A hire firm rents loading equipment to cement, feed and fertiliser works for the season. It needs a robot arm that stands beside a truck bay, takes filled woven sacks two at a time from a raised conveyor, lifts them over the truck's side and lays them down level. Loading by hand is slow and injures people.

The units work outdoors in dust and rain, are hosed down, and move from site to site several times a year. Crews they have never met will overrun limits, knock the head and cut the air. A unit must lift by crane, find its zero again without instruments, and let a fitter reach its cables and free a stopped arm. The conveyor's end is open from above and can be adapted to the head.

The maker builds industrial handling machines. It has machining, fabrication, paint and assembly shops, and regular suppliers of mouldings, forgings, castings, gears, rubber, sheet work, extrusions, electronics and drives.

| Need | Target or limit |
|---|---|
| Payload at the tool flange, head included | 250 kg |
| Sacks | two of 50 kg, each about 710 × 455 × 165 mm |
| Rate | one pair every 12 s (30 t/h) |
| Reach from the slewing axis | at least 2,800 mm |
| Vertical travel at 2,500 mm radius | at least 2,000 mm |
| Slewing | at least ±145° |
| Mass without sacks | at most 1,700 kg |
| Supply | 400 V three-phase, 10 kW; air at 0.6 MPa |
| Protection | IP65 |
| Emergency stop | category 1, IEC 60204-1; sacks stay held without power or air |
| Duty | 16 h a day in season |
| Stand | eight M24 at (±390, ±250) and (±270, ±335) mm |
| Tool flange | ISO 9409-1-160-11-M12 |
| Volume | 150 a year |

---

**What the sacks ask of the arm**

At 12 s a pair and 16 h a day, the arm makes 4,800 lifts daily, so ordinary lifts must stay below the fatigue limit. Three cases size it:

- Holding 250 kg at full stretch.
- An emergency stop while slewing at full reach. For the outer sack, centred 3.5 m from the slewing axis, braking gives about 13 m/s² and the turn 10.7 m/s², together 17 m/s², or 840 N.
- A crew driving an axis into its end stop.

**Where to put the motors**

| Choice | Option | What settles it |
|---|---|---|
| Motion | Lifting column with a swinging arm | Needs over 2 m of guideway in dust; the carriage carries 250 × 9.81 × 3.14 = 7.7 kN m |
| | Serial arm, elbow motor at the elbow | The shoulder holds 250 × 9.81 × 2.84 = 6,960 N m from payload alone, plus a 93 kg elbow drive |
| | **Both arm motors on the turntable, forearm worked by crank and rod** | Payload splits into 3,050 N m for the lower arm and 3,430 N m for the forearm |
| Level head | Tilt motor at the wrist | Holds 250 × 9.81 × 0.25 = 613 N m all day |
| | **Two levelling rods and a triangle** | They pass that moment to the turntable without a motor |
| Balance | Counterweight | 5,570 N m at 0.6 m needs 950 kg and breaks the mass limit |
| | **None** | The drives hold the arm |
| Grip | Suction | Woven cloth leaks |
| | Side clamps | At a friction of 0.3, a stop needs 50 × 19.4 / 0.6 = 1,620 N on soft sides |
| | **Fingers underneath, a presser above** | Weight rests on steel |

The shoulder stands 300 mm out and 750 mm up. With links of 1,250 and 1,400 mm kept 25° from straight, and the flange 250 mm beyond the wrist pivot, reach is 300 + 2,587 + 250 = 3,137 mm.

**Four driven axes**

| Axis | Needed | Available, rated / peak |
|---|---|---|
| Waist | About 3,300 kg m² stretched out (estimate); peak torque gives 3.7 rad/s² | 4,900 / 12,250 N m |
| Lower arm | 5,570 N m at 85° of lean, links included (estimate) | 5,390 / 13,475 N m |
| Forearm | 4,150 N m when level, links included (estimate) | 5,390 / 13,475 N m |
| Flange | About 38 kg m² at 10 rad/s²: 380 N m | 784 / 1,960 N m |

The three large motors are alike: 5.5 kW and 35 N m. Through 193:1 at 80% efficiency, one gives 5,400 N m, matching its reducer. At 90°/s it turns at 2,895 rpm of its 3,000. The waist, at 180:1 and 100°/s, uses all 3,000. A 72 N m brake holds 13,900 N m through 193:1.

**Links that fold without jamming**

The crank is 587 mm long, equal to the forearm's tail. At the folded end of travel the drive rod's lever shrinks to 202 mm, and with the arm stretched against its buffer to 180 mm, so peak torque puts up to 75 kN into it. Its shank, about 2,500 mm² at its slimmest, then sees 30 MPa, and the eye's walls beside the bearing, 1,440 mm² together, see 52 MPa.

The three forks run on preloaded taper rollers that can be regreased. Their seals run on hardened, chromed sleeves. The five rod eyes and the triangle's hub use sealed roller bearings.

Polyurethane buffers stand beyond the software limits of the waist and the arm. At the waist, a full-speed overrun bends a steel post, which is then replaced. That holds the lower arm's iron to an estimated 270 MPa, below its yield of 320. A full-speed run into the arm's buffers has still to be worked out. The flange has only its software limit; before release it needs a stop that spares the cables round the neck.

**A head that keeps its grip**

Each of four flaps carries five fingers. Half a sack and half a presser's force make 245 + 490 = 735 N. Spread evenly by the sack, they act 91 mm inside the hinge and try to open the flap with 67 N m. A 50 mm cylinder at 0.6 MPa holds 1,170 N × 78 mm = 91 N m. If the presser's force stays right below its plate, 145 mm inside the hinge, the load reaches 93 N m. In a stop across the head, a sack that slides also pushes one flap outward: up to 840 N, 211 mm below the hinge, add 177 N m. Against these 270 N m the flap can open and drop its sack. Cylinders of 100 mm would hold 4,710 N × 78 mm = 367 N m, but three things have to be worked out for them. On the present brackets, 4,710 N × 155 mm = 730 N m would pull one slot nut with about 11 kN. A barrel some 110 mm wide would come within about 1 mm of the open flap, and run into the shut one, whose notch narrows to 66 mm. And they cost air and weight. The grip must still be tested with real sacks.

A finger, 24 × 5 mm, bends at about 147 N × 130 mm / 100 mm³ = 190 MPa. That leaves plain S235 almost nothing for knocks, so the fingers are wear steel.

Each presser pushes with 980 N. Rubber above and steel below resist sliding with 0.6 × 980 + 0.3 × 1,470 = 1,030 N, against 840 N in a stop. That is too thin for wet, dusty cloth, and a sack that slid out endways would fall. So an end stop, an angle of 8 mm plate bolted under both beams, catches it within 20 mm at each end of the head. Both sacks together, without any friction, would bend it with 1,680 N × 282 mm = 474 N m, or 171 MPa. It takes up 18 mm beyond the sack's end, which sacks already laid must leave free. Over the conveyor it comes down only 10 mm from the sack's end, so the conveyor must place the pair that closely. Check valves in the cylinder ports trap the air if a hose or the supply fails.

**Materials and processes at 150 a year**

| Pieces | Material | Process | What it asks of the shape |
|---|---|---|---|
| Base, turntable, lower arm, crank, anchor, motor bells | Ductile iron | Sand casting, machining | Draft, cored hollows, raised faces to cut |
| Forearm, wrist, triangle, three rods | Aluminium A356, T6 | Sand casting, machining | The same; iron would weigh 2.6 times as much out on the arm |
| Pins, elbow shaft, seal sleeves | 42CrMo4 | Turning, grinding | Plain steps |
| Centre gear, waist pinion | 16MnCr5 | Turning, hobbing, hardening | Run-out for the hob |
| Cable tube, neck, motor adapter; tool flange | 6061-T6; C45 | Turning | Round forms, drilled in jigs |
| Head plate, hinge blocks, flap arms | 6061-T6 | Milling | Flat blanks |
| Beams, cross bars | 6063-T6 | Sawn slotted extrusion | Slot nuts, no drilling |
| Flaps, gussets, brackets, end stops, bridges, covers | S235 | Laser, some bent | Holes near bends drilled afterwards |
| Fingers | Wear steel, 450 HB | Laser, bent | 25 mm bend radius |

Motors, reducers, bearings, seals, cylinders, valves and buffers are bought.

**Cables out of the crew's way**

Nine cables and an air hose start at the base's rear panel, lie in a slack turn of 1.3 m, and rise through the waist's 80 mm tube. The turn takes the waist's twist. Four lines continue inside both arms, come out on the forearm's far side about 300 mm before the wrist, and cross its pivot there; a loop round the neck takes the flange's turns. Two side hatches open the base, and the panel draws out 300 mm with its wiring.

**Building and servicing**

1. Close the base's floor, set it on its sole, then add the waist reducer, centre gear and turntable.
2. Hang crank and lower arm together between the cheeks. Push the reducers in from both sides, then fit bells and motors.
3. Add forearm, triangle, drive rod, anchor, level rod, wrist and upper rod.
4. Build the head's frame on the bench and bolt it to the neck. Then add the bridge with tank and valves, which would cover the neck's screws, and the flaps.

Four tapped M20 holes in the sole take eye bolts; the arm's pose for the crane, the balance and the slings' clearance aren't settled yet. A 10 mm gauge pin through paired holes finds each zero. Four buttons on the panel release the brakes singly. Nothing balances the arm, so a crane must hold it first. The buttons need 24 V from the cabinet, which must therefore have a battery for power cuts.

**Check against the brief**

The stronger flap cylinders and the flange's stop aren't in the model below, and hold up its release.

| Target | Verdict |
|---|---|
| 250 kg | Met: at 85° of lean the motor holds it with 5,570 / 193 = 29 N m of its 35. Moving it there takes the reducer 3% over its rating, which is a mean for its life, and stays far below peak. With the head as drawn and its sacks, 4,860 N m: within rating |
| Two sacks | The given size fits, with about 10 mm between them and before each end stop; grip, and placing on the conveyor, to be tested |
| 12 s a pair | To be tested; two 120° swings take 3.3 s |
| Reach | Met, 3,137 mm |
| Vertical travel | Met, about 2,650 mm; at the bottom the open head hangs 1.2 m below the base's sole, so the stand must be that high to use it all, and at least 0.55 m for the 2,000 mm; the buyer has yet to confirm its height |
| Slewing | Met, ±165° |
| Mass | About 1,400 kg estimated; to be weighed |
| 400 V, 10 kW, air | Voltage and air met; mean power to be tested |
| IP65 | To be tested |
| Stop and held sacks | Missed, and not safe: a stop can put 270 N m on a flap held by 91; to be tested once the flaps have stronger cylinders. Category 1 isn't shown: the cabinet with its stop circuit is left out of the model, and must be checked too |
| 16 h duty | To be tested, after a sum for the castings' fatigue and the reducers' life: peak torque puts an estimated 57 MPa on the forearm, and sand-cast A356 endures only about 60 |
| Stand and tool flange | Met: eight 25 mm holes for M24 at the given places; eleven M12 and a 12 mm dowel hole on a 160 mm circle |
| 150 a year | To be proved on the first batch |

Weak spots, the second still open:

- The waist motor has no speed in reserve.
- With 250 kg, peak torque puts an estimated 175 MPa on the lower arm's iron, which yields at 320. Strain gauges must confirm it.
- In a power cut the head sinks about 10 mm before the brakes bite.
- The waist's stop post is lost in a full-speed overrun.

design.py (build123d, millimetres) builds the pieces and their assembly, and ends with product, the parts list, where each made piece names the folder of its shop programs. Its other words: bodies: what moves as one, the first standing still; joins: how the copies of a body hold; joints: a tree, each at 0 in the pose drawn; stops: copies that meet at the end of a range; loops: pins that close a linkage; couples: gears, screws, belts and cables; cables: drawn only; order: each copy with the way it comes from, and how far; show: about six seconds of the product at work; stands: false if it is held, hung or bolted down; mounted: what a wall, door or bench holds; yearly: how many are made in a year; spec: the ratings, loads, sizes and flows of such a product; drives: what moves each axis; tools: tool points with their payload; tolerances: datums, sizes and fits that matter, by piece. Part 1 of 5:

FILE: design.py
"""Four-axis truck-loading palletizer, 250 kg, with a finger head for two sacks."""
import functools
import math
from bisect import bisect
from collections import namedtuple
from itertools import accumulate

from build123d import *


# ---------------------------------------------------------------- skeleton
# A link lies in its own XY plane; its Z points to the near side, and is 0 in the plane of the waist axis.
SHOULDER = Vector(300, 750)  # out from the waist axis, up from the base's sole
LOWER_ARM, FOREARM = 1250, 1400
LEAN, DROOP = 11, 11  # lower arm forward of upright, forearm below level
HEAD_TURN = -10
TAIL = Vector(-585, 50)  # drive rod's pin on the forearm
REAR, FRONT = Vector(-375, 195), Vector(300, 305)  # the triangle's pins, from the elbow
CRANK = TAIL.length
WRIST_OUT = 250
WAIST_RANGE, LEAN_RANGE, DROOP_RANGE, ELBOW_RANGE, FLANGE_RANGE = 165, (-40, 85), (-20, 120), 65, 300  # the elbow's: either side of square
WAIST_REDUCTION, ARM_REDUCTION, WRIST_REDUCTION = 36, 193, 101
DRAFT, PRINT = 1.5, 40
LEAD_IN, REAMING = 1, 0.15  # a bore's chamfer; what a reamer takes off a side
EDGE_BREAK = 1  # where a milled face meets the cast skin
DIAMOND_LAND, DIAMOND_PLAY, DIAMOND_PRESS, DOWEL_POSITION = 2.5, 0.04, 0.03, 0.08  # a diamond pin's lands, its head's clearance and its shank's interference (s6); the zone of its hole, from the pilot
GAUGE = 10  # mastering: a gauge pin passes each pair of holes with the waist and flange at zero, the lower arm upright and the forearm level

# ---------------------------------------------------------------- base and waist, all
SOLE, SOLE_T, SOLE_CORNER = (900, 760), 28, 150
SOLE_BOLTS = [(u * x, v * y) for x, y in ((390, 250), (270, 335)) for u in (1, -1) for v in (1, -1)]
SOLE_HOLE = 25
SOLE_EYES = (660, 600)  # tapped for four M20 eye bolts, by which the robot is lifted
FLOOR_HOLE, FLOOR_RECESS, COVER_D, COVER_T, COVER_PCD = 584, (652, 8), 648, 3, 628
BASE_H, BASE_R, BASE_FOOT_R, BASE_WALL, BASE_RING = 190, 296, 335, 16, 42
BOX_X, BOX_L, BOX_W, BOX_H = -470, 270, 390, 176  # connector box at the back
PANEL, PANEL_Z, PANEL_WINDOW = (350, 140), 92, (300, 96)
HATCH, HATCH_WINDOW, HATCH_Y, HATCH_Z, HATCH_T = (250, 130), (200, 86), 352, 100, 4  # one in each side, for the harness's clamp and its turn of slack
BREATHER_AT, WAIST_DRAIN_AT = (61, 19), (311, 172)  # in the sole's near edge, at the floor: place and height; at the floor of the reducer's grease room: radius and height
GASKET_T, PANEL_GAP, SPACER_D = 6, 4, 10  # the spacers stop the panel when the foam is a third thinner
EARTH_BOSS, EARTH_AT = 28, (125, 36, -110)  # under the box's roof, facing its window
# The waist's stop meets a buffer at 167 degrees, and bears the drive's peak, 35 kN, without a set. An overrun at full speed and reach, 5 kJ, bends the S355 post
# through 30 degrees at 110 kN, which asks 85 kN of an M16 in its foot, 260 MPa of the pin and 270 of the lower arm; the post is then replaced.
STOP_RADIUS, STOP_Z, STOP_BLOCK, STOP_FOOT, STOP_PITCH, STOP_LIP = 345, 318, (42, 155, 50), (190, 40), 140, (25, 12)
STOP_D, STOP_PIN_L, STOP_SOCKET, STOP_BOSS, WAIST_BUFFER = 60, 128, 60, (55, 430), (50, 25, 8)  # a buffer's diameter, height and stud
WAIST_GAUGE, WAIST_GAUGE_BOSS = (-240, -168), 16
WAIST_PILOT, WAIST_FLANGE, WAIST_FLANGE_T, WAIST_CARRIER = 500, 570, 45, 460
WAIST_CASE_PCD, WAIST_CARRIER_PCD = 540, 400
DECK_SEAT, DECK_UNDER, DECK_TOP, DECK_SINK, MOTOR_PAD = 300, 352, 390, 21, 396
DECK_DRUM_R, DECK_FOOT, GEAR_ROOM_R, GEAR_ROOM_TOP = 245, 295, 172, 348
MODULE, PINION_TEETH, WHEEL_TEETH, BACKLASH = 2.5, 24, 120, 0.12
GEAR_CENTRES = MODULE * (PINION_TEETH + WHEEL_TEETH) / 2
WHEEL_Z, WHEEL_W, WHEEL_BORE, WHEEL_PCD, WHEEL_SPIGOT = 316, 25, 120, 164, (140, 5)
WHEEL_BEARING, WHEEL_FLOAT, WHEEL_RELIEF = (140, 175, 18), 0.5, (166, 4)  # 61828: its outer ring floats in the turntable, which is relieved over the inner ring
TUBE_D, TUBE_BORE, TUBE_L, TUBE_FLANGE, TUBE_PCD = 110, 80, 190, 150, 132
# The gland: two slit rubber discs lie on a ledge in the tube's mouth, and two plates squeeze them by 15%, so that they shut and grip the cables. Rain runs off between the plates.
TUBE_RIM, TUBE_CUP, GLAND_T, GLAND_GAP = 8, (100, 17), 4, 4
GROMMET_D, GROMMET_T, GROMMET_GRIP, SLIT = 104, 10, 0.5, 0.4
HARNESS, HARNESS_PCD = (7, 6, 10, 7, 14, 14, 7, 14, 7, 10), 60  # the cables' diameters, as they stand round the tube
DECK_CLAMP = (-158, 178, 140)  # for the waist motor's cables: place and heading
HARNESS_BUNDLE, HARNESS_PAD, CLAMP_BOSS_R = 44, (90, 268, 143), 14  # its clamp hangs under the base's ring, just inside the far hatch: angle, radius, height

# ---------------------------------------------------------------- shoulder
NEAR_FACE, FAR_FACE = 205, -130  # the reducers' output faces
DRUM_R = 182
# heights in a cheek, outward from its reducer's output face
CHEEK_IN, PILOT_FROM, CASE_SEAT, CASE_TOP, CHEEK_OUT, DRUM_END = 7, 52, 80, 115, 154, 160
BELL_R, BELL_FACE, MOTOR_FACE = 170, 176, 255
CASE_PILOT, CASE_FLANGE, CASE_PCD, CARRIER_D, CARRIER_PCD, CARRIER_L, CARRIER_PILOT = 288, 336, 312, 258, 160, 135, 100
NIPPLE_ANGLE, DRUM_NIPPLE, BELL_NIPPLE = 56.25, 66, 168
CHEEK_X, CHEEK_WALL = (108, 494), 20
CHEEK_PAD = (110, 100)  # flat on top, for standing the casting upside down
BRACE_X, BRACE_TOP = (440, 484), 614  # wall between the cheeks
# Buffers meet the lower arm at 86 and -42 degrees of lean, the crank at -22 and 120.5 of droop and at 67 past square to the lower arm, and the forearm's tail at 77 short of it.
# The arm's weight puts 3.5 MPa on them at most, and a drive's peak with it 15: the lean then ends at 88 degrees and the droop at 122, and no metal meets before 90.5 and 124.5.
# Their holes take the eye bolts that lift the two heaviest castings
BUFFER, LEAN_STOP, DROOP_STOP = (80, 50, 12), 86, 120.5
LEAN_PAD, LEAN_PAD_TILT, CORBEL_W, CORBEL_FOOT = (275, -83, 55), 2, 80, 470  # where the lower arm's front lies flat on two buffers, which stand on corbels of the brace
# The crank's tooth rises against a buffer under the head of a hook on the turntable. Its outline is given as it then stands, from the shoulder's axis
TOOTH_FACE, TOOTH_Z, TOOTH_SWEEP = -52, 24, 246
TOOTH = [(-232, TOOTH_FACE, 4), (-226, -80, 14), (-105, -118, 60), (10, -100, 4), (-100, 0, 4), (-114, TOOTH_FACE, 20)]
HOOK_X, HOOK_L, HOOK_Y, HOOK_T, HOOK_RIB = 121, 82, (-77, -34, 24), 52, (44, -117)  # across: its back, its inner face and its tip; the rib behind it: thickness and edge
HOOK_BACK_R = 40  # room for the root of the lower arm's near leg, when the arm leans back
HOOK_BEVEL, DROOP_BUFFER, DROOP_BUFFER_PITCH = (111, 35), (100, 50, 28), 24  # room for the drive rod: place and angle
HEEL_PAD, HEEL_POST, POST_WINDOW = (95, -160, 550), (84, 114, -171), (56, 115)  # under the lower arm's heel: the post's length, width and middle
CRANK_PAD, PAD_R = (-262, 62, 475), 40
SHOULDER_GAUGE, CRANK_GAUGE = -50, 0.7  # its angle through the brace into the lower arm's hub; its share of the crank's length
GAUGE_BOSS, GAUGE_FACE, GAUGE_DEPTH = (13, 36), 302, 88  # on the brace, square to that hole: radius and length; its face, from the shoulder's axis
LUG_X, LUG_TOP, LUG_T = (-205, -35), 535, 40  # carries the anchor
Servo = namedtuple("Servo", "frame spigot spigot_l pcd screw flange stack brake cap shaft shaft_l key plug")
BIG = Servo(180, 114.3, 3.2, 200, 12, 18, 185, 235, 280, 35, 79, 10, 40)  # 180 frame: spigot 114.3, bolt circle 200
SMALL = Servo(130, 110, 4.5, 145, 8, 12, 125, 168, 200, 22, 55, 8, 23)  # 130 frame: spigot 110, bolt circle 145
END_CAP_PITCH = 64
WAIST_O_RING, BELL_O_RING, OUTPUT_O_RING, WRIST_O_RING, MOTOR_O_RING, FLOOR_O_RING = (440, 5), (278, 5), (185, 3), (152, 3), (110, 2), (595, 4)  # bore, cord
O_RING_SEAT, SCREW_O_RING = 0.8, (20, 2)  # the share of a cord that its seat leaves; round each of the deck's screws, where the turntable lies on the reducer
DECK_WASHER = (17, 30, 4)  # EN 14399-6, hardened: a screw's 125 kN put 560 MPa on it, and 270 on the iron
BIG_SEAL, SMALL_SEAL = (55, 80, 10), (36, 52, 7)  # DIN 3760

# ---------------------------------------------------------------- pivots, insides
EYE_R, EYE_W, EYE_LIP, HOST_W, EYE_GAP = 50, 44, 3, 50, 4
EYE_BEARING = (40, 68, 38)  # SL04 5008, sealed
FORK_BEARING, FORK_SEAL = (40, 68, 19), (50, 68, 8)  # 32008
ELBOW_BEARING, ELBOW_SEAL = (60, 95, 23), (70, 95, 10)  # 32012
HUB_BEARING = (60, 95, 46)  # SL04 5012, sealed
CRANK_BEARING = (200, 250, 24)  # 61840 C4: a plate presses both rings home at once, and 0.06 of its play is left for the two reducers' runout
PLAY, PRESS = 0.02, 0.03  # comes off a ground pin or spigot; a bearing ring's interference
CASE_PLAY = 0.08  # comes off a turned or a large spigot
# A fork's pin clamps both sleeves, both cones and the spacer between them into one stack. The far sleeve is screwed to its leg; the near one floats in the other.
# Each spacer is ground to the length that its hub and bearings measure, for the preload. The seals run on hardened, ground and hard-chromed tracks, with their lips outward:
# grease from the hub's nipple passes both bearings and drives the dirt out under them.
FLOAT, END_GAP, SEAL_TRACK = 1, 1, 16  # under the near collar; under the pin's washer; from a sleeve's end to its leg
FORK_SPACER_D, FORK_SHOULDER_D, ELBOW_SPACER_D, ELBOW_SHOULDER_D, CAGE_ROOM = 46, 60, 67, 85, 6  # the abutments of 32008 X and 32012 X, between which the cages run
FORK_FLANGE_D, FORK_FLANGE_PCD, ELBOW_SLEEVE_D, ELBOW_SLEEVE_PCD = 76, 63, 108, 92
NOSE, NOSE_GAP, NOSE_LEG = 60, 65, 112  # half widths at the forearm's ends: hub, fork's gap, fork's outside
HUB, HUB_GAP, HUB_LEG = 84, 88, 137  # the same at the elbow
ELBOW_BOSS_R, ELBOW_BOSS_FOOT, WRIST_BOSS_R = 60, 100, 42  # on the forks' legs
CAP_T, CAP_PCD, HUB_CAP_PCD, WASHER_T = 6, 81, 112, 8
WASHER_SPIGOT = 5  # the elbow's washer reaches into the hub's bearing, so that its screw doesn't dish it
TRIANGLE_Z = 213  # middle planes
LEVEL_ROD_Z = TRIANGLE_Z + HOST_W / 2 + EYE_GAP + EYE_W / 2
UPPER_ROD_Z = TRIANGLE_Z - HOST_W / 2 - EYE_GAP - EYE_W / 2
HORN_Z = UPPER_ROD_Z - EYE_W / 2 - EYE_GAP - HOST_W / 2
CRANK_Z = -(EYE_W / 2 + EYE_GAP + HOST_W / 2)
TRIANGLE_HUB_R, TRIANGLE_HUB_FACE = 88, 28

# ---------------------------------------------------------------- links
# rows: place along the link, from and to across it, half thickness, fullness of the section
LOWER_ARM_ROWS = [(-150, -150, 150, 124, 7), (5, -150, 150, 124, 7), (90, -122, 124, 125, 7), (190, -88, 90, 126, 7), (330, -82, 70, 124, 7), (620, -90, 66, 120, 7),
                  (900, -102, 66, 128, 7), (1120, -100, 82, 134, 7), (1245, -86, 86, 134, 7), (1336, -86, 86, 134, 7)]
# A closed box from foot to fork.
LOWER_ARM_WALLS = [(170, 12, 12, 12), (340, 11, 11, 13), (430, 11, 11, 16), (720, 11, 11, 17), (860, 25, 25, 19), (940, 27, 27, 17), (1120, 15, 15, 11)]
LOWER_ARM_WINDOWS = [(490, -4, 112, 58), (795, -8, 112, 58)]  # middle, length, width
ARM_HUB_R, FOOT_GAP, FOOT_LEG, FOOT_MOUTH, FORK_ROOT = 175, 82, 126, 150, 876
FOOT_ROOTS = (45, 12)  # radii at the foot's legs: the near one, which takes the reducer's torque, and the far one, beside the crank
CRANK_POCKET, POCKET_Z, POCKET_WALL = ((120, -75), (560, 93)), (-78, -22), 12  # a walled trough in the back, for the crank: the ends of its floor, its two sides
FOOT_PORT = (-18, 46, 68)  # for the cables, through the wall that shuts the box at its foot: middle, diameter
LOWER_ARM_SEAM = (360, 170, 8, -84)  # across the front: place, length, width, crest
HEEL_OUTLINE, HEEL_Z, HEEL_T = [(-70, 146), (58, 288, 8), (90, 280, 8), (130, 105), (0, 130)], 167, 52  # on the hub, for the backward stop
DRESS_AT, DRESS_PITCH, DRESS_BOSS_R = (975, -105, 73), 30, 9  # on the back of the near leg; two screws blank its holes for a hose holder
BACK_PADS, BACK_PAD_Y = [(590, -60), (785, 0)], (46, 72)  # for the crank's and the tail's buffer
RISER_PAD, RISER_Z, FOOT_CLAMP, TAG_PITCH = (130, 50), -98, (146, 42, 22), 32  # opposite the lower window and beside the foot's port, for clamps and earth tags
FOREARM_ROWS = [(TAIL.X, -5, 105, 56, 6), (-420, 24, 138, 59, 6), (-250, 48, 178, 70, 6), (-130, 0, 200, 79, 6), (0, -80, 211, 80, 6), (130, -10, 214, 80, 6), (270, 40, 211, 80, 6),
                (570, 45, 196, 78, 6), (870, 24, 159, 70, 6), (1100, -4, 121, 65, 6), (1300, -40, 84, 60, 6), (FOREARM, -59, 59, 56, 6)]
# The drives' peak torques, with 250 kg, put 57 MPa on it at most in a swing or a lift, which the alloy endures, and 100 of its 165 with the elbow at its buffer.
FOREARM_WALLS = [(-500, 32, 11, 18), (-300, 38, 14, 21), (-100, 25, 11, 12), (60, 23, 11, 13), (270, 18, 13, 17), (600, 10, 10, 14), (1100, 10, 10, 13), (1240, 17, 10, 13), (1335, 18, 10, 13)]
FOREARM_END_R, FOREARM_BELLY = (57, 61), 80
SLOT_RIM = (19, 34)  # inside each opening in a side: its width, and its edge from the middle plane
SLOT_WALL, SLOT_FLOORS = 14, (54, 44)  # the two forward slots are blind: their floors, from the middle plane
FOREARM_OUTLET = ((1066, 62), (1110, 56), 34)  # on the far side, for the cables
FOREARM_SLOTS = [((256, 138), (414, 142), 58), ((608, 124), (803, 101), 44), ((1036, 70), (1140, 56), 44)]  # in the near side: ends, width
FOREARM_PORTS = [(-385, 104, 46), (132, 120, 70), (1288, 76, 44)]  # underneath: middle, length, width
ROOF_PAD, ROOF_Y, ROOF_CLAMP = (74, 30, 8, 144, 22.5), 190, (160, -22.5)  # inside, over the middle port
LEVEL_ROD_ROWS = [(0, -38, 38, 19, 5), (110, -30, 46, 19, 5), (330, -8, 52, 19, 5), (450, -6, 50, 19, 5), (620, -16, 44, 19, 5), (900, -40, 36, 19, 5), (1110, -48, 40, 19, 5), (1250, -40, 40, 19, 5)]  # bowed over the near cheek
LEVEL_ROD_RECESS, LEVEL_ROD_WEB = ((226, 14), (307, 14), 16), 14
UPPER_ROD_ROWS = [(0, -36, 36, 17, 5), (150, -33, 33, 17, 5), (700, -30, 31, 17, 5), (1250, -35, 35, 17, 5), (1400, -38, 38, 17, 5)]
DRIVE_ROD_ROWS = [(0, -38, 38, 19, 5), (250, -30, 30, 22, 5), (780, -30, 30, 25, 5), (920, -30, 30, 46, 5), (1060, -32, 32, 90, 5), (1160, -40, 40, 105, 6), (1245, -50, 50, 108, 7), (1300, -50, 50, 108, 7)]
DRIVE_FORK_ROOT, DRIVE_FORK_R = 1075, 39
TRIANGLE_T = 36
TRIANGLE_WINDOW = [(-250, 188), (10, 128), (215, 272)]
ANCHOR_FOOT, ANCHOR_T = 520, 42  # below its pin
CRANK_PLATE, CRANK_HUB_R, CRANK_PARTING = (-70, -30), 110, -60
FRAME_Z, HORN_R = (72, 108), 48
HORN_ROOT, HORN_SPOT_D = 25, 56  # the wrist's horn: the blend of its boss into the frame, behind the rod's eye, and the spot face for the pin's washer
WRIST_WINDOW = [(58, 6, 16), (282, -2, 16), (292, 236, 28)]
WRIST_SOLE, WRIST_MOTOR, WRIST_TOP, WRIST_R, WRIST_STOCK = -115, -85, -42, 125, 2.5
ADAPTER_T, ADAPTER_D, WRIST_SPIGOT = 10, 160, 4  # between the flange's reducer and its motor
POST_ROWS = [(-75, 285, 372, -30), (20, 290, 362, 10), (140, 300, 352, 42), (290, 308, 346, 74)]  # height, from and to along the arm, inner side
WRIST_FACE = -210
WRIST_CASE, WRIST_FLANGE, WRIST_PCD, WRIST_CARRIER, WRIST_CARRIER_PCD = 158, 190, 176, 142, 124
DRAIN_D, DRAIN_PITCH, FLANGE_GAUGE = 10, 124, (20, 102)  # from the corners of the motor's well; the gauge's angle and radius
TOOL_D, TOOL_T, TOOL_PCD, TOOL_PILOT = 200, 24, 160, 100  # ISO 9409-1-160-11-M12: rim 200 h8, bore 100 H7, dowel hole 12 H7
NECK_D, NECK_BORE, NECK_L, NECK_FLANGE_T, NECK_FOOT, NECK_FOOT_T, NECK_PCD = 96, 70, 146, 12, 136, 16, 114
NECK_SPIGOT = (80, 5)  # into the head plate

# ---------------------------------------------------------------- head: X along the beams, heights from the top of the beams
HEAD_PLATE = (160, 260, 15)
BEAM_L, BEAM_V, SECTION = 1280, 110, 40  # 40 series, slot 8
SLOT_MOUTH, SLOT_LIP, SLOT_W, SLOT_DEPTH, SLOT_PORT = 8.2, 4.3, 20, 12.2, 6.8
END_CAP_T, END_CAP_PEG, END_CAP_BLADE = 4, 10, 2
STATION, BAR_U, BAR_L = 360, 130, 520
SHEET, BEND_R = 5, 5
BRACKET_T, BRACKET_R = 8, 12  # the cylinder bracket's plate and its bend
END_STOP, END_STOP_OUT, END_STOP_PITCH = (260, 204, 320), 734, 70  # of the same plate, it catches a sack that slides out endways: width, foot and leg; its outer face; its screws
GUSSET = (50, 56, 78)
HINGE_V, HINGE_Z, SHAFT_D = 205, -155, 20
BLOCK_T, BLOCK_R, BLOCK_FOOT, BLOCK_FOOT_T, BLOCK_PITCH = 24, 20, 86, 10, 66
BUSH_D, BUSH_FLANGE, BUSH_FLANGE_T = 23, 30, 1.5
ARM_T, ARM_R, ARM_DROP = 20, 19, 105
FLAP_V, FLAP_L, FLAP_TOP, FLAP_H = 236, 485, -163, 180
FLAP_WINDOW, FLAP_WINDOW_U, FLAP_WINDOW_Z, FLAP_NOTCH = (54, 98), 116, -240, (90, 34)
FINGERS, FINGER_PITCH, FINGER_W, FINGER_HEAD, FINGER_HOLES, FINGER_Z = 5, 107, 24, (50, 46), (32, 26), -319
FINGER_KNEE, FINGER_R, FINGER_BEND, FINGER_TIP, FINGER_SCREW = 28, 25, 82, 172, 5
LUG_BASE, LUG_V, LUG_EYE_R, LUG_EYE_T, LUG_CORNER = 6, 280, 10, 10, 5
PIVOT_V, PIVOT_Z, CLEVIS_PIN = 285, -30, 10
BARREL_D, BARREL, PISTON_D, ROD_D, STROKE = 56, (18, 168), 50, 16, 80
BARREL_CAP, REED, CHECK_L = (66, 6), (7, 7, 26), 30
BRIDGE, BRIDGE_HOLES, AIR_U = (84, 260), (50, 90), -68
PRESSER, PRESSER_CORNER, PRESSER_Z, PRESSER_STROKE, PRESSER_LIFT = (300, 240), 30, -288, 75, 62  # it lies on the sack with stroke to spare
PRESSER_PITCH, PRESSER_PAD_T = 70, 5  # its screws; its rubber face
SACK, SACK_TOP = (712, 456, 164), -284.5
ARM_BUNDLE, HEAD_BUNDLE, CLAMP_T, CLAMP_W = 21, 16, 2.5, 15  # rubber-lined cable clamps
BOARD, BOARD_CORNER, BOARD_HOLES, BOARD_STAND, BOARD_X = (100, 70, 1.6), 2, (90, 60), 30, 96
BOARD_CHANNELS, BOARD_EDGE, BOARD_PLUGS, BOARD_INLET = (-20, -3, 14, 31), 28.5, 7, (-43.5, 14)  # where its terminals and plugs stand

PITCH = {3: 0.5, 4: 0.7, 5: 0.8, 6: 1, 8: 1.25, 10: 1.5, 12: 1.75, 16: 2, 20: 2.5}
TAP_DRILL = {3: 2.5, 4: 3.3, 5: 4.2, 6: 5, 8: 6.8, 10: 8.5, 12: 10.2, 16: 14, 20: 17.5}
CLEARANCE = {3: 3.4, 4: 4.5, 5: 5.5, 6: 6.6, 8: 9, 10: 11, 12: 13.5, 16: 17.5}
HEAD_D = {5: 8.5, 6: 10, 8: 13, 10: 16, 12: 18, 16: 24}
SUNK_D = {4: 8.96, 5: 11.2, 8: 17.92, 10: 22.4, 12: 26.88}

UP = (Align.CENTER, Align.CENTER, Align.MIN)
DOWN = (Align.CENTER, Align.CENTER, Align.MAX)
OVER = Rot(0, 180, 0)  # looks the other way, its Y kept
CUT = Mode.SUBTRACT


# ================================================================ forms
def section(x, y0, y1, z0, z1, n, mid, slope):
    """The outline across X at x: n = 2 is an ellipse, 6 nearly square. Both halves lean in from mid by slope, the draft."""
    y, half, edges = (y0 + y1) / 2, (y1 - y0) / 2, []
    for high in (z1 - mid, z0 - mid):
        lean = min(slope * abs(high), 0.6 * half)
        turns = [k * math.pi / 400 for k in range(401)]
        rise = [abs(math.sin(t)) ** (2 / n) if 0 < k < 400 else 0 for k, t in enumerate(turns)]
        fine = [Vector(x, y + (half - lean * r) * math.copysign(abs(math.cos(t)) ** (2 / n), math.cos(t)), mid + high * r) for t, r in zip(turns, rise)]
        run = [0, *accumulate((b - a).length for a, b in zip(fine, fine[1:]))]
        spots = [(bisect(run, s := run[-1] * k / 12) - 1, s) for k in range(1, 12)]
        points = [fine[0], *(fine[i] + (fine[i + 1] - fine[i]) * ((s - run[i]) / (run[i + 1] - run[i])) for i, s in spots), fine[-1]]
        ways = [Vector(0, -lean, way * high).normalized() * (run[-1] / 12) for way in (1, -1)]
        edges.append(Edge.make_spline(points, ways, parameters=list(range(13)), scale=False))
    return Wire(edges)


def rounded(row, depth):
    """Rows that close an end over depth, as a barrel about Y."""
    x, y0, y1, z0, z1, n, mid = row
    return [(x + depth * (1 - math.sqrt(1 - f * f)), y0, y1, mid + (z0 - mid) * f, mid + (z1 - mid) * f, n, mid) for f in (0.12, 0.2, 0.3, 0.4, 0.5, 0.6, 0.7, 0.8, 0.87, 0.93, 0.97, 0.99, 1)]


def even(rows, count):
    """Rows at even steps, on curves that pass through the given ones and never overshoot them."""
    steps = [math.hypot(b[0] - a[0], max(abs(v - u) for u, v in zip(a[1:5], b[1:5]))) for a, b in zip(rows, rows[1:])]
    rates = [[(v - u) / h for u, v in zip(a, b)] for a, b, h in zip(rows, rows[1:], steps)]
    slopes = [rates[0], *([2 * p * q / (p + q) if p * q > 0 else 0 for p, q in zip(a, b)] for a, b in zip(rates, rates[1:])), rates[-1]]
    out = []
    for i in range(count):
        s, k = i * sum(steps) / (count - 1), 0
        while k < len(steps) - 1 and s > steps[k]:
            s, k = s - steps[k], k + 1
        t, h = s / steps[k], steps[k]
        out.append([(1 + 2 * t) * (1 - t) ** 2 * a + t * (1 - t) ** 2 * h * p + t * t * (3 - 2 * t) * b + t * t * (t - 1) * h * q for a, b, p, q in zip(rows[k], rows[k + 1], slopes[k], slopes[k + 1])])
    return out


def flowing(rows, parting="XY", start=0, end=0, count=24):
    """A link's smooth body through its rows, drafted from the parting plane, XY or XZ. start, end: the radii of its round ends."""
    flat = parting == "XY"
    rows = [(x, a, b, -h, h, n, 0) if flat else (x, -h, h, a, b, n, 0) for x, a, b, h, n in rows]
    if start:
        rows = rounded(rows[0], start) + rows[1:]
    if end:
        rows = rows[:-1] + rounded(rows[-1], -end)[::-1]
    at = Plane.XY if flat else Plane((0, 0, 0), (1, 0, 0), (0, 1, 0))
    return Solid.make_loft([at * section(*row, math.tan(math.radians(DRAFT))) for row in even(rows, count)])


def hollow(rows, walls):
    """The rows of the room inside a link. walls: place along it, and the walls there: low side, high side, flanks."""
    fine = [(x, a, b, h, n) for x, a, b, h, _, n in even([(x, a, b, h, h, n) for x, a, b, h, n in rows], 120)]
    start, end = walls[0][0], walls[-1][0]
    out, count = [], round((end - start) / 80)
    for place in (start + (end - start) * k / count for k in range(count + 1)):
        k = min(range(1, len(fine) - 1), key=lambda i: abs(fine[i][0] - place))
        a, b = next((a, b) for a, b in zip(walls, walls[1:]) if place <= b[0])
        wall = [u + (v - u) * (place - a[0]) / (b[0] - a[0]) for u, v in zip(a, b)]
        thick = [wall[i] * math.hypot(1, (fine[k + 1][i] - fine[k - 1][i]) / (fine[k + 1][0] - fine[k - 1][0])) for i in (1, 2, 3)]
        out.append((place, fine[k][1] + thick[0], fine[k][2] - thick[1], fine[k][3] - thick[2], fine[k][4]))
    return out


def outline(corners, radius=0):
    """A polygon with round corners; a third number at a corner is its own radius."""
    with BuildSketch() as sketch:
        Polygon(*[c[:2] for c in corners], align=None)
        for corner in corners:
            if r := corner[2] if len(corner) > 2 else radius:
                fillet(sketch.vertices().sort_by_distance((*corner[:2], 0))[0], r)
    return sketch.sketch


def plan(length, width, radius, x=0, y=0):
    return outline([(x + u * length / 2, y + v * width / 2) for u, v in ((-1, -1), (1, -1), (1, 1), (-1, 1))], radius)


def oval(a, b, width, wall=0):
    """A round-ended slot from a to b overall, or that with a wall round it."""
    a, b = Vector(a), Vector(b)
    with BuildSketch() as sketch:
        with Locations((a + b) / 2):
            SlotOverall((b - a).length + 2 * wall, width + 2 * wall, rotation=math.degrees(math.atan2((b - a).Y, (b - a).X)))
    return sketch.sketch


def belt(circles):
    """The outline round a ring of circles (x, y, r), taken anticlockwise; a negative radius makes a hollow."""
    runs = []
    for (x0, y0, r0), (x1, y1, r1) in zip(circles, circles[1:] + circles[:1]):
        out = math.atan2(y1 - y0, x1 - x0) - math.acos((r0 - r1) / math.hypot(x1 - x0, y1 - y0))
        way = Vector(math.cos(out), math.sin(out))
        runs.append((Vector(x0, y0) + way * r0, Vector(x1, y1) + way * r1))
    with BuildSketch() as sketch:
        with BuildLine():
            for (a, b), (c, _) in zip(runs, runs[1:] + runs[:1]):
                Line(a, b)
                TangentArc(b, c, tangent=b - a)
        make_face()
    return sketch.sketch


def drafted(shape, low, parting, high, edge=0, draft=DRAFT):
    """An outline on the parting plane, drawn down to low and up to high with draft; edge rounds its two ends."""
    with BuildPart() as slab:
        face = shape.faces()[0].moved(Pos(0, 0, parting))
        face = face if face.normal_at().Z > 0 else -face
        if high > parting:
            extrude(face, high - parting, taper=draft)
        if low < parting:
            extrude(-face, parting - low, taper=draft)
        if edge:
            fillet([e for f in slab.faces().filter_by(Plane.XY) if abs(f.center().Z - parting) > 0.01 for e in f.edges()], edge)
    return slab.part


def turned(profile):
    """A solid of revolution about Z from corners (r, z); a third number rounds that corner."""
    with BuildPart() as spun:
        with BuildSketch(Plane.XZ):
            add(outline(profile))
        revolve(axis=Axis.Z)
    return spun.part


def boss(r, low, parting, high):
    """A round boss, widest at the parting."""
    slope = math.tan(math.radians(DRAFT))
    middle = [(r, parting)] if low < parting < high else []
    return turned([(0, low), (r - abs(parting - low) * slope, low), *middle, (r - abs(high - parting) * slope, high), (0, high)])


def ring(bore, d, low, high, edge=0):
    """The corners of a ring's section, with its edges broken."""
    a, b, e = bore / 2, d / 2, edge
    if not e:
        return [(a, low), (b, low), (b, high), (a, high)]
    return [(a + e, low), (b - e, low), (b, low + e), (b, high - e), (b - e, high), (a + e, high), (a, high - e), (a, low + e)]


# ================================================================ holes and seats; each place looks out of the metal along its Z
Holes = namedtuple("Holes", "kind places d depth sink pilot", defaults=[None, None])  # kind: tap, tap through, drill, ream, blind ream; sink: (d, depth) of a counterbore, or d of a countersink; pilot: a deeper drill before the tap or reamer
Seat = namedtuple("Seat", "place d depth cored through", defaults=[False])  # cored: the hole that the casting has there; through: with a lead-in at both ends
Rim = namedtuple("Rim", "place r")  # the outer edge of a faced boss


def circle(pcd, count, start=0, at=Pos()):
    return [at * Rot(0, 0, start + 360 * k / count) * Pos(pcd / 2, 0, 0) for k in range(count)]


def grid(x, y, at=Pos()):
    return [at * Pos(u * x / 2, v * y / 2, 0) for u in ((-1, 1) if x else (0,)) for v in ((-1, 1) if y else (0,))]


def both(z, at=Pos()):
    """The two faces of a hub that is 2 z wide."""
    return [at * Pos(0, 0, z), at * OVER * Pos(0, 0, z)]


def radial(angle, r, z):
    """On a round face, looking away from its axis."""
    return Rot(0, 0, angle) * Pos(r, 0, z) * Rot(0, 90, 0)


def clockwise(angle, r, z):
    """Looks down, with its X running clockwise round the waist."""
    return Rot(0, 0, angle) * Location(Plane((r, 0, z), (0, -1, 0), (0, 0, -1)))


def groove(size, z, way):
    """The corners of an O-ring's groove in the face at z, from the inside out."""
    a, floor = size[0] / 2 - 0.3, z + way * O_RING_SEAT * size[1]
    return [(a, z), (a, floor), (a + 1.32 * size[1], floor), (a + 1.32 * size[1], z)]


def pilot_depth(holes):
    return holes.pilot or (holes.depth + 3 * PITCH[holes.d] if holes.kind == "tap" else holes.depth)


def cutter(holes):
    r, deep = holes.d / 2, holes.depth
    side = [(r, 0), (r, -deep), (0, -deep)]
    if holes.kind == "tap" or holes.pilot:
        core, end = TAP_DRILL[holes.d] / 2 if holes.kind == "tap" else r - REAMING, pilot_depth(holes)
        side = [(r, 0), (r, -deep), (core, -deep), (core, -end), (0, -end - 0.6 * core)]
    elif holes.kind == "blind ream":
        side[-1] = (0, -deep - 0.6 * r)
    if isinstance(holes.sink, tuple):
        side = [(holes.sink[0] / 2, 0), (holes.sink[0] / 2, -holes.sink[1]), (r, -holes.sink[1])] + side[1:]
    elif holes.sink:
        side = [(holes.sink / 2, 0), (r, r - holes.sink / 2)] + side[1:]
    return turned([(0, 0.5), (side[0][0], 0.5), *side])


def cut_holes(table):
    for holes in table:
        with Locations(*holes.places):
            add(cutter(holes), mode=CUT)


def cut_seats(table):
    for seat in table:
        r, deep = seat.d / 2, seat.depth
        end = [(r, LEAD_IN - deep), (r + LEAD_IN, -deep), (r + LEAD_IN, -deep - 1), (0, -deep - 1)] if seat.through else [(r, -deep), (0, -deep)]
        with Locations(seat.place):
            add(turned([(0, 1), (r + LEAD_IN, 1), (r + LEAD_IN, 0), (r, -LEAD_IN), *end]), mode=CUT)


def rims(faces, r, rise=0):
    """Those of bosses of radius r, whose faces stand rise above the parting."""
    return [Rim(face, r - rise * math.tan(math.radians(DRAFT))) for face in faces]


def break_rims(table):
    for place, r in table:
        with Locations(place):
            add(turned([(r - EDGE_BREAK - 0.5, 0.5), (r + 0.5, -EDGE_BREAK - 0.5), (r + 0.5, 0.5)]), mode=CUT)


def cut_core(place, d, length):
    with Locations(place):
        Cylinder(d / 2, length, align=DOWN, mode=CUT)


def threads(table):
    return [{"male": False, "d": h.d, "pitch": PITCH[h.d], "from": list(p.position), "to": list((p * Pos(0, 0, -h.depth)).position)} for h in table if h.kind.startswith("tap") for p in h.places]


# ================================================================ castings; stock is what the foundry leaves on machined faces
BACK = Location(Plane((BOX_X, 0, PANEL_Z), (0, -1, 0), (-1, 0, 0)))
SIDE = Location(Plane.XZ)
ACROSS_LINK = Location(Plane((0, 0, 0), (1, 0, 0), (0, 1, 0)))  # its Z is the link's Y
HATCHES = [Rot(0, 0, turn) * Pos(0, -HATCH_Y, 0) * Rot(90 - DRAFT, 0, 0) * Pos(0, HATCH_Z, 0) for turn in (0, 180)]
PANEL_SCREWS, HATCH_SCREWS = (grid(length - 24, height - 20) + grid((length - 24) / 3, height - 20) for length, height in (PANEL, HATCH))
BREATHER, WAIST_DRAIN = SIDE * Pos(*BREATHER_AT, SOLE[1] / 2), radial(0, *WAIST_DRAIN_AT)
BOX_PLAN = BOX_L + 6, BOX_W, 14, BOX_X + BOX_L / 2 - 3
WAIST_CASE_SCREWS = circle(WAIST_CASE_PCD, 24, 7.5)
STOP_SEAT, STOP_SEAT_SIZE, STOP_SLOT = Pos(-STOP_RADIUS, 0, BASE_H), (STOP_BLOCK[2] + 16, STOP_FOOT[0] + 2 * STOP_LIP[0]), STOP_FOOT[0] + 0.2
BASE_EARTH = BACK * Pos(*EARTH_AT) * Rot(0, 0, -90)
BASE_CLAMP, BASE_GAUGE = clockwise(*HARNESS_PAD), Pos(*WAIST_GAUGE, BASE_H)
COVER_SEAT, COVER_SCREWS = Pos(0, 0, FLOOR_RECESS[1]) * OVER, circle(COVER_PCD, 16)
BASE_SEATS = [Seat(Pos(0, 0, BASE_H), WAIST_PILOT, BASE_RING + 1, WAIST_PILOT - 8), Seat(OVER, *FLOOR_RECESS, FLOOR_HOLE)]
BASE_HOLES = [Holes("drill", [Pos(x, y, SOLE_T) for x, y in SOLE_BOLTS], SOLE_HOLE, SOLE_T + 1, SOLE_HOLE + 2 * EDGE_BREAK),
              Holes("drill", [Pos(x, y, 0) * OVER for x, y in SOLE_BOLTS], SOLE_HOLE, 2 * EDGE_BREAK, SOLE_HOLE + 2 * EDGE_BREAK),
              Holes("tap", [Pos(0, 0, BASE_H) * p for p in WAIST_CASE_SCREWS], 12, 28),
              Holes("tap", [BACK * p for p in PANEL_SCREWS], 6, 13), Holes("tap", grid(0, STOP_PITCH, STOP_SEAT), 16, 30), Holes("tap", [BASE_EARTH], 5, 10),
              Holes("tap", [COVER_SEAT * p for p in COVER_SCREWS], 6, 10), Holes("tap", [BASE_CLAMP], 8, 12), Holes("tap through", grid(*SOLE_EYES, Pos(0, 0, SOLE_T)), 20, SOLE_T, 20 + 2 * EDGE_BREAK),
              Holes("blind ream", [BASE_GAUGE], GAUGE, 14), Holes("tap", [hatch * p for hatch in HATCHES for p in HATCH_SCREWS], 6, 13),
              Holes("tap", [BREATHER], 12, 14, pilot=(SOLE[1] - FLOOR_HOLE) / 2 + 10), Holes("tap", [WAIST_DRAIN], 10, 13, pilot=WAIST_DRAIN_AT[0] - WAIST_PILOT / 2 + 1)]


def base_skin(stock=0):
    with BuildPart() as base:
        add(drafted(plan(*SOLE, SOLE_CORNER), 0, 0, SOLE_T, 6))
        if stock:
            add(drafted(plan(*SOLE, SOLE_CORNER), -stock, 0, 0))
        add(turned([(0, 1), (BASE_FOOT_R + 14, 1), (BASE_FOOT_R + 14, SOLE_T - 2), (BASE_FOOT_R, SOLE_T + 4, 12), (BASE_R, BASE_H - 12), (BASE_R - 3, BASE_H - 8), (BASE_R - 4, BASE_H + stock), (0, BASE_H + stock)]))
        add(drafted(plan(*BOX_PLAN), 0, 0, BOX_H, 8))
        add(drafted(plan(*STOP_SEAT_SIZE, 8, -STOP_RADIUS), BOX_H - 10, BOX_H - 10, BASE_H + STOP_LIP[1]))
        add(drafted(plan(HATCH[0] + 30, 2 * HATCH_Y, 12), 0, 0, BOX_H, 4))
        add(drafted(plan(36, 60, 4, BREATHER_AT[0], 30 - SOLE[1] / 2), 0, 0, SOLE_T + 4))
        add(drafted(plan(40, 36, 6, WAIST_DRAIN_AT[0] - 19), BASE_H / 2, BASE_H / 2, BASE_H - 4))
        with Locations(WAIST_GAUGE):
            add(boss(WAIST_GAUGE_BOSS, BOX_H - 10, BOX_H - 10, BASE_H + stock))
    return base.part


def sole_outline():
    """The sole with the foot of the connector box."""
    with BuildSketch() as sole:
        add(plan(*SOLE, SOLE_CORNER))
        add(plan(*BOX_PLAN))
        split(bisect_by=Plane.YZ.offset(BOX_X))
    return sole.sketch


def base_room():
    """The core, with its prints: the room under the ring, and that in the box."""
    under, inner, hole = BASE_H - BASE_RING, BASE_SEATS[0].cored / 2, FLOOR_HOLE / 2
    with BuildPart() as room:
        add(turned([(0, -PRINT), (hole - 1.5, -PRINT), (hole, 0), (hole - 0.6, SOLE_T), (BASE_FOOT_R - BASE_WALL, SOLE_T, 5), (BASE_R - BASE_WALL + 8, under, 10), (inner, under - 1), (inner - 2, BASE_H + PRINT), (0, BASE_H + PRINT)]))
        add(drafted(plan(BOX_L, BOX_W - 2 * BASE_WALL, 10, BOX_X + BOX_L / 2 + 20), SOLE_T, SOLE_T, under - 2, 8))
        with Locations(BASE_CLAMP):
            Cylinder(CLAMP_BOSS_R, BASE_RING / 2, align=DOWN, mode=CUT)
        with Locations(BASE_EARTH * Pos(-EARTH_BOSS / 4, 0, 0)):
            Box(1.5 * EARTH_BOSS, EARTH_BOSS, EARTH_BOSS, align=DOWN, mode=CUT)
    return room.part


def base_core():
    """It forms the box's flat back and its window."""
    with BuildPart() as core:
        with BuildSketch(Plane(BACK)):
            Rectangle(BOX_W + 30, BOX_H + 30)
        extrude(amount=40)
        with BuildSketch(Plane(BACK)):
            RectangleRounded(*PANEL_WINDOW, 10)
        extrude(amount=-45)
    return core.part


def hatch_window():
    """A wing of the core, which reaches to the mould's wall."""
    with BuildPart() as wing:
        extrude(plan(*HATCH_WINDOW, 20), -90)
    return wing.part


def make_base():
    with BuildPart() as base:
        add(base_skin())
        add(base_room(), mode=CUT)
        add(base_core(), mode=CUT)
        with Locations(*HATCHES):
            add(hatch_window(), mode=CUT)
        with Locations(STOP_SEAT):
            Box(STOP_SEAT_SIZE[0] + 2, STOP_SLOT, STOP_LIP[1] + 1, align=UP, mode=CUT)
        chamfer(base.faces().sort_by(Axis.Z)[0].outer_wire().edges(), EDGE_BREAK)
        cut_seats(BASE_SEATS)
        add(turned(groove(FLOOR_O_RING, FLOOR_RECESS[1], 1)), mode=CUT)
        cut_holes(BASE_HOLES)
    return base.part


NEAR_CHEEK = SIDE * Pos(SHOULDER.X, SHOULDER.Y, NEAR_FACE)
FAR_CHEEK = SIDE * Pos(SHOULDER.X, SHOULDER.Y, FAR_FACE) * OVER
CHEEKS = [NEAR_CHEEK, FAR_CHEEK]
ANCHOR = SIDE * Pos(SHOULDER + REAR) * Pos(0, 0, TRIANGLE_Z)
ANCHOR_SCREWS = grid(120, 66, Pos(-45, 52 - ANCHOR_FOOT))
ANCHOR_DOWELS = grid(56, 0, Pos(-45, 52 - ANCHOR_FOOT))
LUG_FACE = TRIANGLE_Z - HOST_W / 2
WAIST_MOTOR = Pos(0, GEAR_CENTRES, MOTOR_PAD)
CARRIER_SCREWS = [Rot(0, 0, group + step) * Pos(WAIST_CARRIER_PCD / 2, 0, 0) for group in (0, 180) for step in (-30, -18, -6, 6, 18, 30)]
CARRIER_DOWELS = circle(WAIST_CARRIER_PCD, 2, 45, Pos(0, 0, DECK_SEAT))
CASE_SCREWS = circle(CASE_PCD, 16)
TUBE_SCREWS = circle(TUBE_PCD, 6, 30)
LEAN_SEAT = SIDE * Pos(SHOULDER) * Rot(0, 0, 90 - LEAN_STOP) * Pos(*LEAN_PAD[:2], 0) * Rot(0, 0, LEAN_PAD_TILT) * ACROSS_LINK * Pos(0, 0, -BUFFER[1])
DECK_PADS = [*grid(0, 2 * LEAN_PAD[2], LEAN_SEAT), Pos(*HEEL_PAD), Pos(*CRANK_PAD)]
HOOK_UNDER = SHOULDER.Y + TOOTH_FACE + DROOP_BUFFER[2] - 1  # less the tooth's draft
HOOK_SCREWS = grid(0, DROOP_BUFFER_PITCH, Pos(HOOK_X, 0, HOOK_UNDER + HOOK_T))
POST_CLAMP, POST_EARTH = (Pos(HOOK_X - 28, HOOK_Y[1], DECK_TOP + z) * Rot(-90, 0, 0) for z in (105, 128))  # on the hook's inner face; their Y points down
MOTOR_CLAMP = Pos(*DECK_CLAMP[:2], DECK_TOP) * Rot(0, 0, DECK_CLAMP[2])
CHEEK_CLAMPS = [cheek * Pos(way * (CHEEK_X[0] + 20 - SHOULDER.X), DECK_TOP + 70 - SHOULDER.Y, CHEEK_OUT) for cheek, way in zip(CHEEKS, (1, -1))]
DRUM_PORT = radial(NIPPLE_ANGLE, DRUM_R, DRUM_NIPPLE)
STOP_PIN = Pos(STOP_RADIUS, 0, STOP_BOSS[1])
BRACE_GAUGE = SIDE * Pos(SHOULDER) * radial(SHOULDER_GAUGE, GAUGE_FACE, HEEL_Z)
GREASE_IN, GREASE_OUT = Pos(-128, 0, DECK_TOP), Pos(10, -125, DECK_TOP)  # the second only vents: used grease leaves by the drain in the base
WHEEL_FLOOR = GEAR_ROOM_TOP + WHEEL_BEARING[2] + WHEEL_FLOAT


def motor_screws(servo, at=Pos()):
    return circle(servo.pcd, 4, 45, at)


TURNTABLE_SEATS = [
    Seat(Pos(0, 0, GEAR_ROOM_TOP) * OVER, WHEEL_BEARING[1] + PLAY, WHEEL_FLOOR - GEAR_ROOM_TOP, TUBE_D - 10), Seat(Pos(0, 0, WHEEL_FLOOR) * OVER, *WHEEL_RELIEF, TUBE_D - 10),
    Seat(Pos(0, 0, MOTOR_PAD), TUBE_D, MOTOR_PAD - WHEEL_FLOOR, TUBE_D - 10),
    Seat(WAIST_MOTOR, BIG.spigot, 6, 72), Seat(Pos(0, 0, DECK_FOOT) * OVER, WAIST_CARRIER, DECK_SEAT - DECK_FOOT, 2 * GEAR_ROOM_R),
    Seat(Pos(STOP_RADIUS, 0, DECK_UNDER) * OVER, STOP_D, STOP_SOCKET, 0),
    *[Seat(cheek * Pos(0, 0, DRUM_END), CASE_FLANGE + 2, DRUM_END - CASE_SEAT, CASE_FLANGE - 4) for cheek in CHEEKS],
    *[Seat(cheek * Pos(0, 0, CASE_SEAT), CASE_PILOT, CASE_SEAT - PILOT_FROM + 1, CASE_PILOT - 6) for cheek in CHEEKS]]
TURNTABLE_RIMS = rims([cheek * Pos(0, 0, DRUM_END) for cheek in CHEEKS], DRUM_R - 3)
TURNTABLE_HOLES = [Holes("drill", [Pos(0, 0, DECK_TOP) * p for p in CARRIER_SCREWS], CLEARANCE[16], DECK_TOP - DECK_SEAT + 1, (DECK_WASHER[1] + 2, DECK_SINK)),
                   Holes("tap", motor_screws(BIG, WAIST_MOTOR), 12, 26), Holes("tap", [Pos(0, 0, MOTOR_PAD) * p for p in TUBE_SCREWS], 6, 15),
                   Holes("tap", [cheek * Pos(0, 0, CASE_SEAT) * p for cheek in CHEEKS for p in CASE_SCREWS], 12, 28),
                   Holes("tap", [ANCHOR * Pos(0, 0, -HOST_W / 2) * p for p in ANCHOR_SCREWS], 16, 28), Holes("ream", [ANCHOR * Pos(0, 0, -HOST_W / 2) * p for p in ANCHOR_DOWELS], 12, LUG_T + 6),
                   Holes("tap", DECK_PADS, BUFFER[2], 24), Holes("drill", [STOP_PIN], CLEARANCE[16], STOP_BOSS[1] - DECK_UNDER - STOP_SOCKET + 1),
                   Holes("tap through", [GREASE_IN, GREASE_OUT], 10, DECK_TOP - GEAR_ROOM_TOP), Holes("tap", [cheek * DRUM_PORT for cheek in CHEEKS], 10, 12, pilot=DRUM_R - CASE_PILOT / 2 + 1),
                   Holes("blind ream", [p * OVER for p in CARRIER_DOWELS], 12, 29), Holes("tap", [POST_CLAMP, *CHEEK_CLAMPS, MOTOR_CLAMP], 8, 12), Holes("tap", [POST_EARTH], 5, 10), Holes("drill", HOOK_SCREWS, CLEARANCE[8], HOOK_T + 1, SUNK_D[8]),
                   Holes("ream", [Pos(*WAIST_GAUGE, DECK_TOP)], GAUGE, DECK_TOP - DECK_UNDER + 1), Holes("ream", [BRACE_GAUGE], GAUGE, GAUGE_DEPTH)]
SCREW_GLANDS = Holes("drill", [Pos(0, 0, DECK_SEAT) * p * OVER for p in CARRIER_SCREWS], CLEARANCE[16], SCREW_O_RING[1], (SCREW_O_RING[0] + 2 * SCREW_O_RING[1], O_RING_SEAT * SCREW_O_RING[1]))
DECK_PLAN = [(-255, -205, 40), (20, -300, 200), (85, -NEAR_FACE - CHEEK_OUT - 6, 20), (505, -NEAR_FACE - CHEEK_OUT - 6, 14), (505, CHEEK_OUT - FAR_FACE + 6, 14), (-110, CHEEK_OUT - FAR_FACE + 6, 120), (-265, 90, 160)]

def cheek_outline(grow=0, foot=DECK_TOP - 8):
    with BuildSketch() as cheek:
        with BuildLine():
            a, b = (Vector(SHOULDER.X + way * (DRUM_R + grow) * math.cos(0.04), SHOULDER.Y + (DRUM_R + grow) * math.sin(0.04)) for way in (-1, 1))
            Polyline(a, (CHEEK_X[0] - grow, foot), (CHEEK_X[1] + grow, foot), b)
            ThreePointArc(b, (SHOULDER.X, SHOULDER.Y + DRUM_R + grow), a)
        make_face()
    return cheek.sketch


def cheek_room(stock=0):
    """What the core leaves in a cheek: the reducer's bore and the pocket under it."""
    with BuildPart() as room:
        with BuildSketch(Plane.XY.offset(-5)) as pocket:
            add(plan(CHEEK_X[1] - CHEEK_X[0] - 2 * CHEEK_WALL - 34, 270, 0, -4, DECK_TOP + 15 + 135 - SHOULDER.Y))
            Circle(DRUM_R + 4, mode=CUT)
            fillet(pocket.vertices(), 14)
        extrude(amount=CHEEK_OUT - CHEEK_WALL + 5)
        fillet(room.edges().group_by(Axis.Z)[-1], 8)
        relief, pilot, flange = CASE_PILOT / 2 + 4, CASE_PILOT / 2 - 3, CASE_FLANGE / 2 - 2
        add(turned([(0, -5), (relief, -5), (relief, PILOT_FROM), (pilot, PILOT_FROM), (pilot, CASE_SEAT + stock), (flange, CASE_SEAT + stock), (flange, DRUM_END + 10), (0, DRUM_END + 10)]))
    return room.part


def heel_post():
    length, width, middle = HEEL_POST
    with BuildPart() as post:
        add(drafted(plan(length, width, 10, HEEL_PAD[0], middle), DECK_TOP - 4, DECK_TOP - 4, HEEL_PAD[2], 0, 1))
        with BuildSketch(Plane.YZ.offset(HEEL_PAD[0])):
            add(oval((middle, DECK_TOP + 2), (middle, DECK_TOP + POST_WINDOW[1]), POST_WINDOW[0]))
        extrude(amount=length, both=True, mode=CUT)
    return post.part


def hook():
    (back, inner, tip), top = HOOK_Y, HOOK_UNDER + HOOK_T
    with BuildPart() as post:
        with BuildSketch(Plane.YZ.offset(HOOK_X)):
            add(outline([(back, DECK_TOP - 4), (inner, DECK_TOP - 4), (inner, HOOK_UNDER, 8), (tip, HOOK_UNDER), (tip, top, 2), (back, top, HOOK_BACK_R)]))
        extrude(amount=HOOK_L / 2, both=True)
        with BuildSketch(Plane.YZ.offset(HOOK_X - HOOK_L / 2)):
            add(outline([(HOOK_RIB[1], DECK_TOP - 4), (inner - 1, DECK_TOP - 4), (inner - 1, top - 10), (back + 1, top - 10), (HOOK_RIB[1], HOOK_UNDER - 20, 30)]))
        extrude(amount=HOOK_RIB[0])
        with Locations(Pos(HOOK_BEVEL[0], 0, top) * Rot(0, -HOOK_BEVEL[1], 0)):
            Box(HOOK_L, 3 * HOOK_L, HOOK_T, align=UP, mode=CUT)
    return post.part


def turntable_skin(stock=0):
    with BuildPart() as table:
        add(drafted(outline(DECK_PLAN), DECK_UNDER, DECK_UNDER, DECK_TOP, 5))
        add(boss(DECK_DRUM_R, DECK_FOOT - stock, DECK_UNDER, DECK_UNDER + 5))
        for cheek in CHEEKS:
            near = cheek is NEAR_CHEEK
            with BuildSketch(Plane.XZ.offset(NEAR_FACE + CHEEK_IN if near else FAR_FACE - CHEEK_OUT)):
                add(cheek_outline())
            extrude(amount=CHEEK_OUT - CHEEK_IN)
            with Locations(cheek * Pos(0, DRUM_R - 6, CHEEK_IN + 4)):
                Box(CHEEK_PAD[0], 14, CHEEK_PAD[1], align=UP)
            with Locations(cheek * Pos(0, 0, CHEEK_OUT - 1)):
                Cylinder(DRUM_R - 3, DRUM_END - CHEEK_OUT + 1 + stock, align=UP)
        gap = NEAR_FACE - FAR_FACE + 2 * CHEEK_IN
        add(drafted(plan(BRACE_X[1] - BRACE_X[0], gap + 30, 10, sum(BRACE_X) / 2, -(NEAR_FACE + FAR_FACE) / 2), DECK_TOP - 4, DECK_TOP - 4, BRACE_TOP, 3, 1))
        with Locations(BRACE_GAUGE):
            add(turned([(0, -GAUGE_BOSS[1]), (GAUGE_BOSS[0], -GAUGE_BOSS[1]), (GAUGE_BOSS[0], 0, 2), (0, 0)]))
        heel, nose = ((LEAN_SEAT * Pos(way * (PAD_R + 3), 0, 0)).position for way in (-1, 1))
        with BuildSketch(*[Plane.XZ.offset(way * LEAN_PAD[2]) for way in (-1, 1)]):
            add(outline([(BRACE_X[0] + 12, CORBEL_FOOT), (BRACE_X[1] - 6, CORBEL_FOOT), (nose.X, nose.Z - 24, 10), (nose.X, nose.Z, 3), (heel.X, heel.Z, 3), (BRACE_X[0] + 12, CORBEL_FOOT + 50)]))
        extrude(amount=CORBEL_W / 2, both=True)
        with Locations(SIDE * Pos(*tuple(SHOULDER)[:2], CRANK_PLATE[0] - 6)):
            Cylinder(TOOTH_SWEEP, TOOTH_Z - CRANK_PLATE[0] + 12, align=UP, mode=CUT)
        add(hook())
        add(heel_post())
        with Locations(CRANK_PAD[:2]):
            add(boss(PAD_R + 3, DECK_UNDER, DECK_UNDER, CRANK_PAD[2]))
        with Locations((STOP_RADIUS, 0)):
            add(boss(STOP_BOSS[0], DECK_TOP - 4, DECK_TOP - 4, STOP_BOSS[1]))
        add(drafted(plan(LUG_X[1] - LUG_X[0] + 10, LUG_T + 8, 9, sum(LUG_X) / 2, -LUG_FACE + LUG_T / 2 - 2), DECK_TOP - 4, DECK_TOP - 4, LUG_TOP, 4, 1))
        add(drafted(plan(BIG.frame + 14, BIG.frame + 14, 16, 0, GEAR_CENTRES), DECK_TOP - 4, DECK_TOP - 4, MOTOR_PAD + stock))
        add(boss(TUBE_FLANGE / 2 + 1, DECK_TOP - 4, DECK_TOP - 4, MOTOR_PAD + stock))
        add(boss(GEAR_ROOM_R, DECK_SEAT - 9, DECK_SEAT - 9, GEAR_ROOM_TOP), mode=CUT)
        with Locations((0, GEAR_CENTRES)):
            add(boss(39, DECK_SEAT - 9, DECK_SEAT - 9, MOTOR_PAD + 9), mode=CUT)
        add(boss(TUBE_D / 2 - 4, GEAR_ROOM_TOP - 1, GEAR_ROOM_TOP - 1, MOTOR_PAD + 9), mode=CUT)
    return table.part


def make_turntable():
    with BuildPart() as table:
        add(turntable_skin())
        with Locations(*CHEEKS):
            add(cheek_room(), mode=CUT)
        with Locations((sum(LUG_X) / 2, -LUG_FACE, DECK_TOP + 8)):
            Box(LUG_X[1] - LUG_X[0] + 30, 20, LUG_TOP, align=(Align.CENTER, Align.MAX, Align.MIN), mode=CUT)
        break_rims(TURNTABLE_RIMS)
        cut_seats(TURNTABLE_SEATS)
        cut_holes([*TURNTABLE_HOLES, SCREW_GLANDS])
    return table.part


OUTPUT_SCREWS, OUTPUT_DOWEL = circle(CARRIER_PCD, 12, 15), Pos(CARRIER_PCD / 2, 0, 0)
ELBOW_END = Pos(LOWER_ARM, 0, 0)
ELBOW_SLEEVE_SCREWS, FORK_FLANGE_SCREWS = circle(ELBOW_SLEEVE_PCD, 6), circle(FORK_FLANGE_PCD, 4, 45)
BACK_BUFFERS = [ACROSS_LINK * Pos(x, -z, BACK_PAD_Y[1]) for x, z in BACK_PADS]
DRESS_SCREWS = grid(DRESS_PITCH, 0, ACROSS_LINK * Pos(*DRESS_AT))
RISER_CLAMPS = [Location(Plane(FOOT_CLAMP, (0, -1, 0), (-1, 0, 0))), Pos(LOWER_ARM_WINDOWS[0][0], 0, RISER_Z) * Rot(0, 0, 180)]
RISER_EARTHS = [RISER_CLAMPS[1] * Pos(TAG_PITCH, 0, 0), RISER_CLAMPS[1] * Pos(-TAG_PITCH, 0, 0) * Rot(0, 0, 180)]
LOWER_ARM_SEATS = [Seat(Pos(0, 0, NEAR_FACE), CARRIER_PILOT, 8, 0), Seat(OVER * Pos(0, 0, FOOT_LEG), CRANK_BEARING[1] - PRESS, CRANK_BEARING[2], CRANK_BEARING[1] - 16),
                   *[Seat(p, ELBOW_SEAL[0], HUB_LEG - HUB_GAP + 2, ELBOW_SEAL[0] - 8) for p in both(HUB_LEG, ELBOW_END)]]
LOWER_ARM_RIMS = rims(both(HUB_LEG, ELBOW_END), ELBOW_BOSS_R, HUB_LEG - ELBOW_BOSS_FOOT)
LOWER_ARM_HOLES = [Holes("tap", [Pos(0, 0, NEAR_FACE) * p for p in OUTPUT_SCREWS], 16, 30), Holes("blind ream", [Pos(0, 0, NEAR_FACE) * OUTPUT_DOWEL], 10, 15),
                   Holes("tap", [ELBOW_END * OVER * Pos(0, 0, HUB_LEG) * p for p in ELBOW_SLEEVE_SCREWS], 5, 14), Holes("tap through", BACK_BUFFERS, BUFFER[2], BACK_PAD_Y[1] - BACK_PAD_Y[0]),
                   Holes("tap", RISER_CLAMPS + DRESS_SCREWS, 8, 12), Holes("tap", RISER_EARTHS, 5, 10), Holes("blind ream", [radial(SHOULDER_GAUGE - 90, ARM_HUB_R, HEEL_Z)], GAUGE, 14)]
FOOT_PRINT, ELBOW_PRINT = FOOT_LEG + PRINT, HUB_LEG + PRINT


def fork_gap(x0, x1, half, radius, low=-200, high=200):
    """The sand between a fork's legs, drafted from the link's XZ plane."""
    return drafted(plan(x1 - x0, 2 * half, radius, (x0 + x1) / 2), low, 0, high, draft=1).moved(ACROSS_LINK)
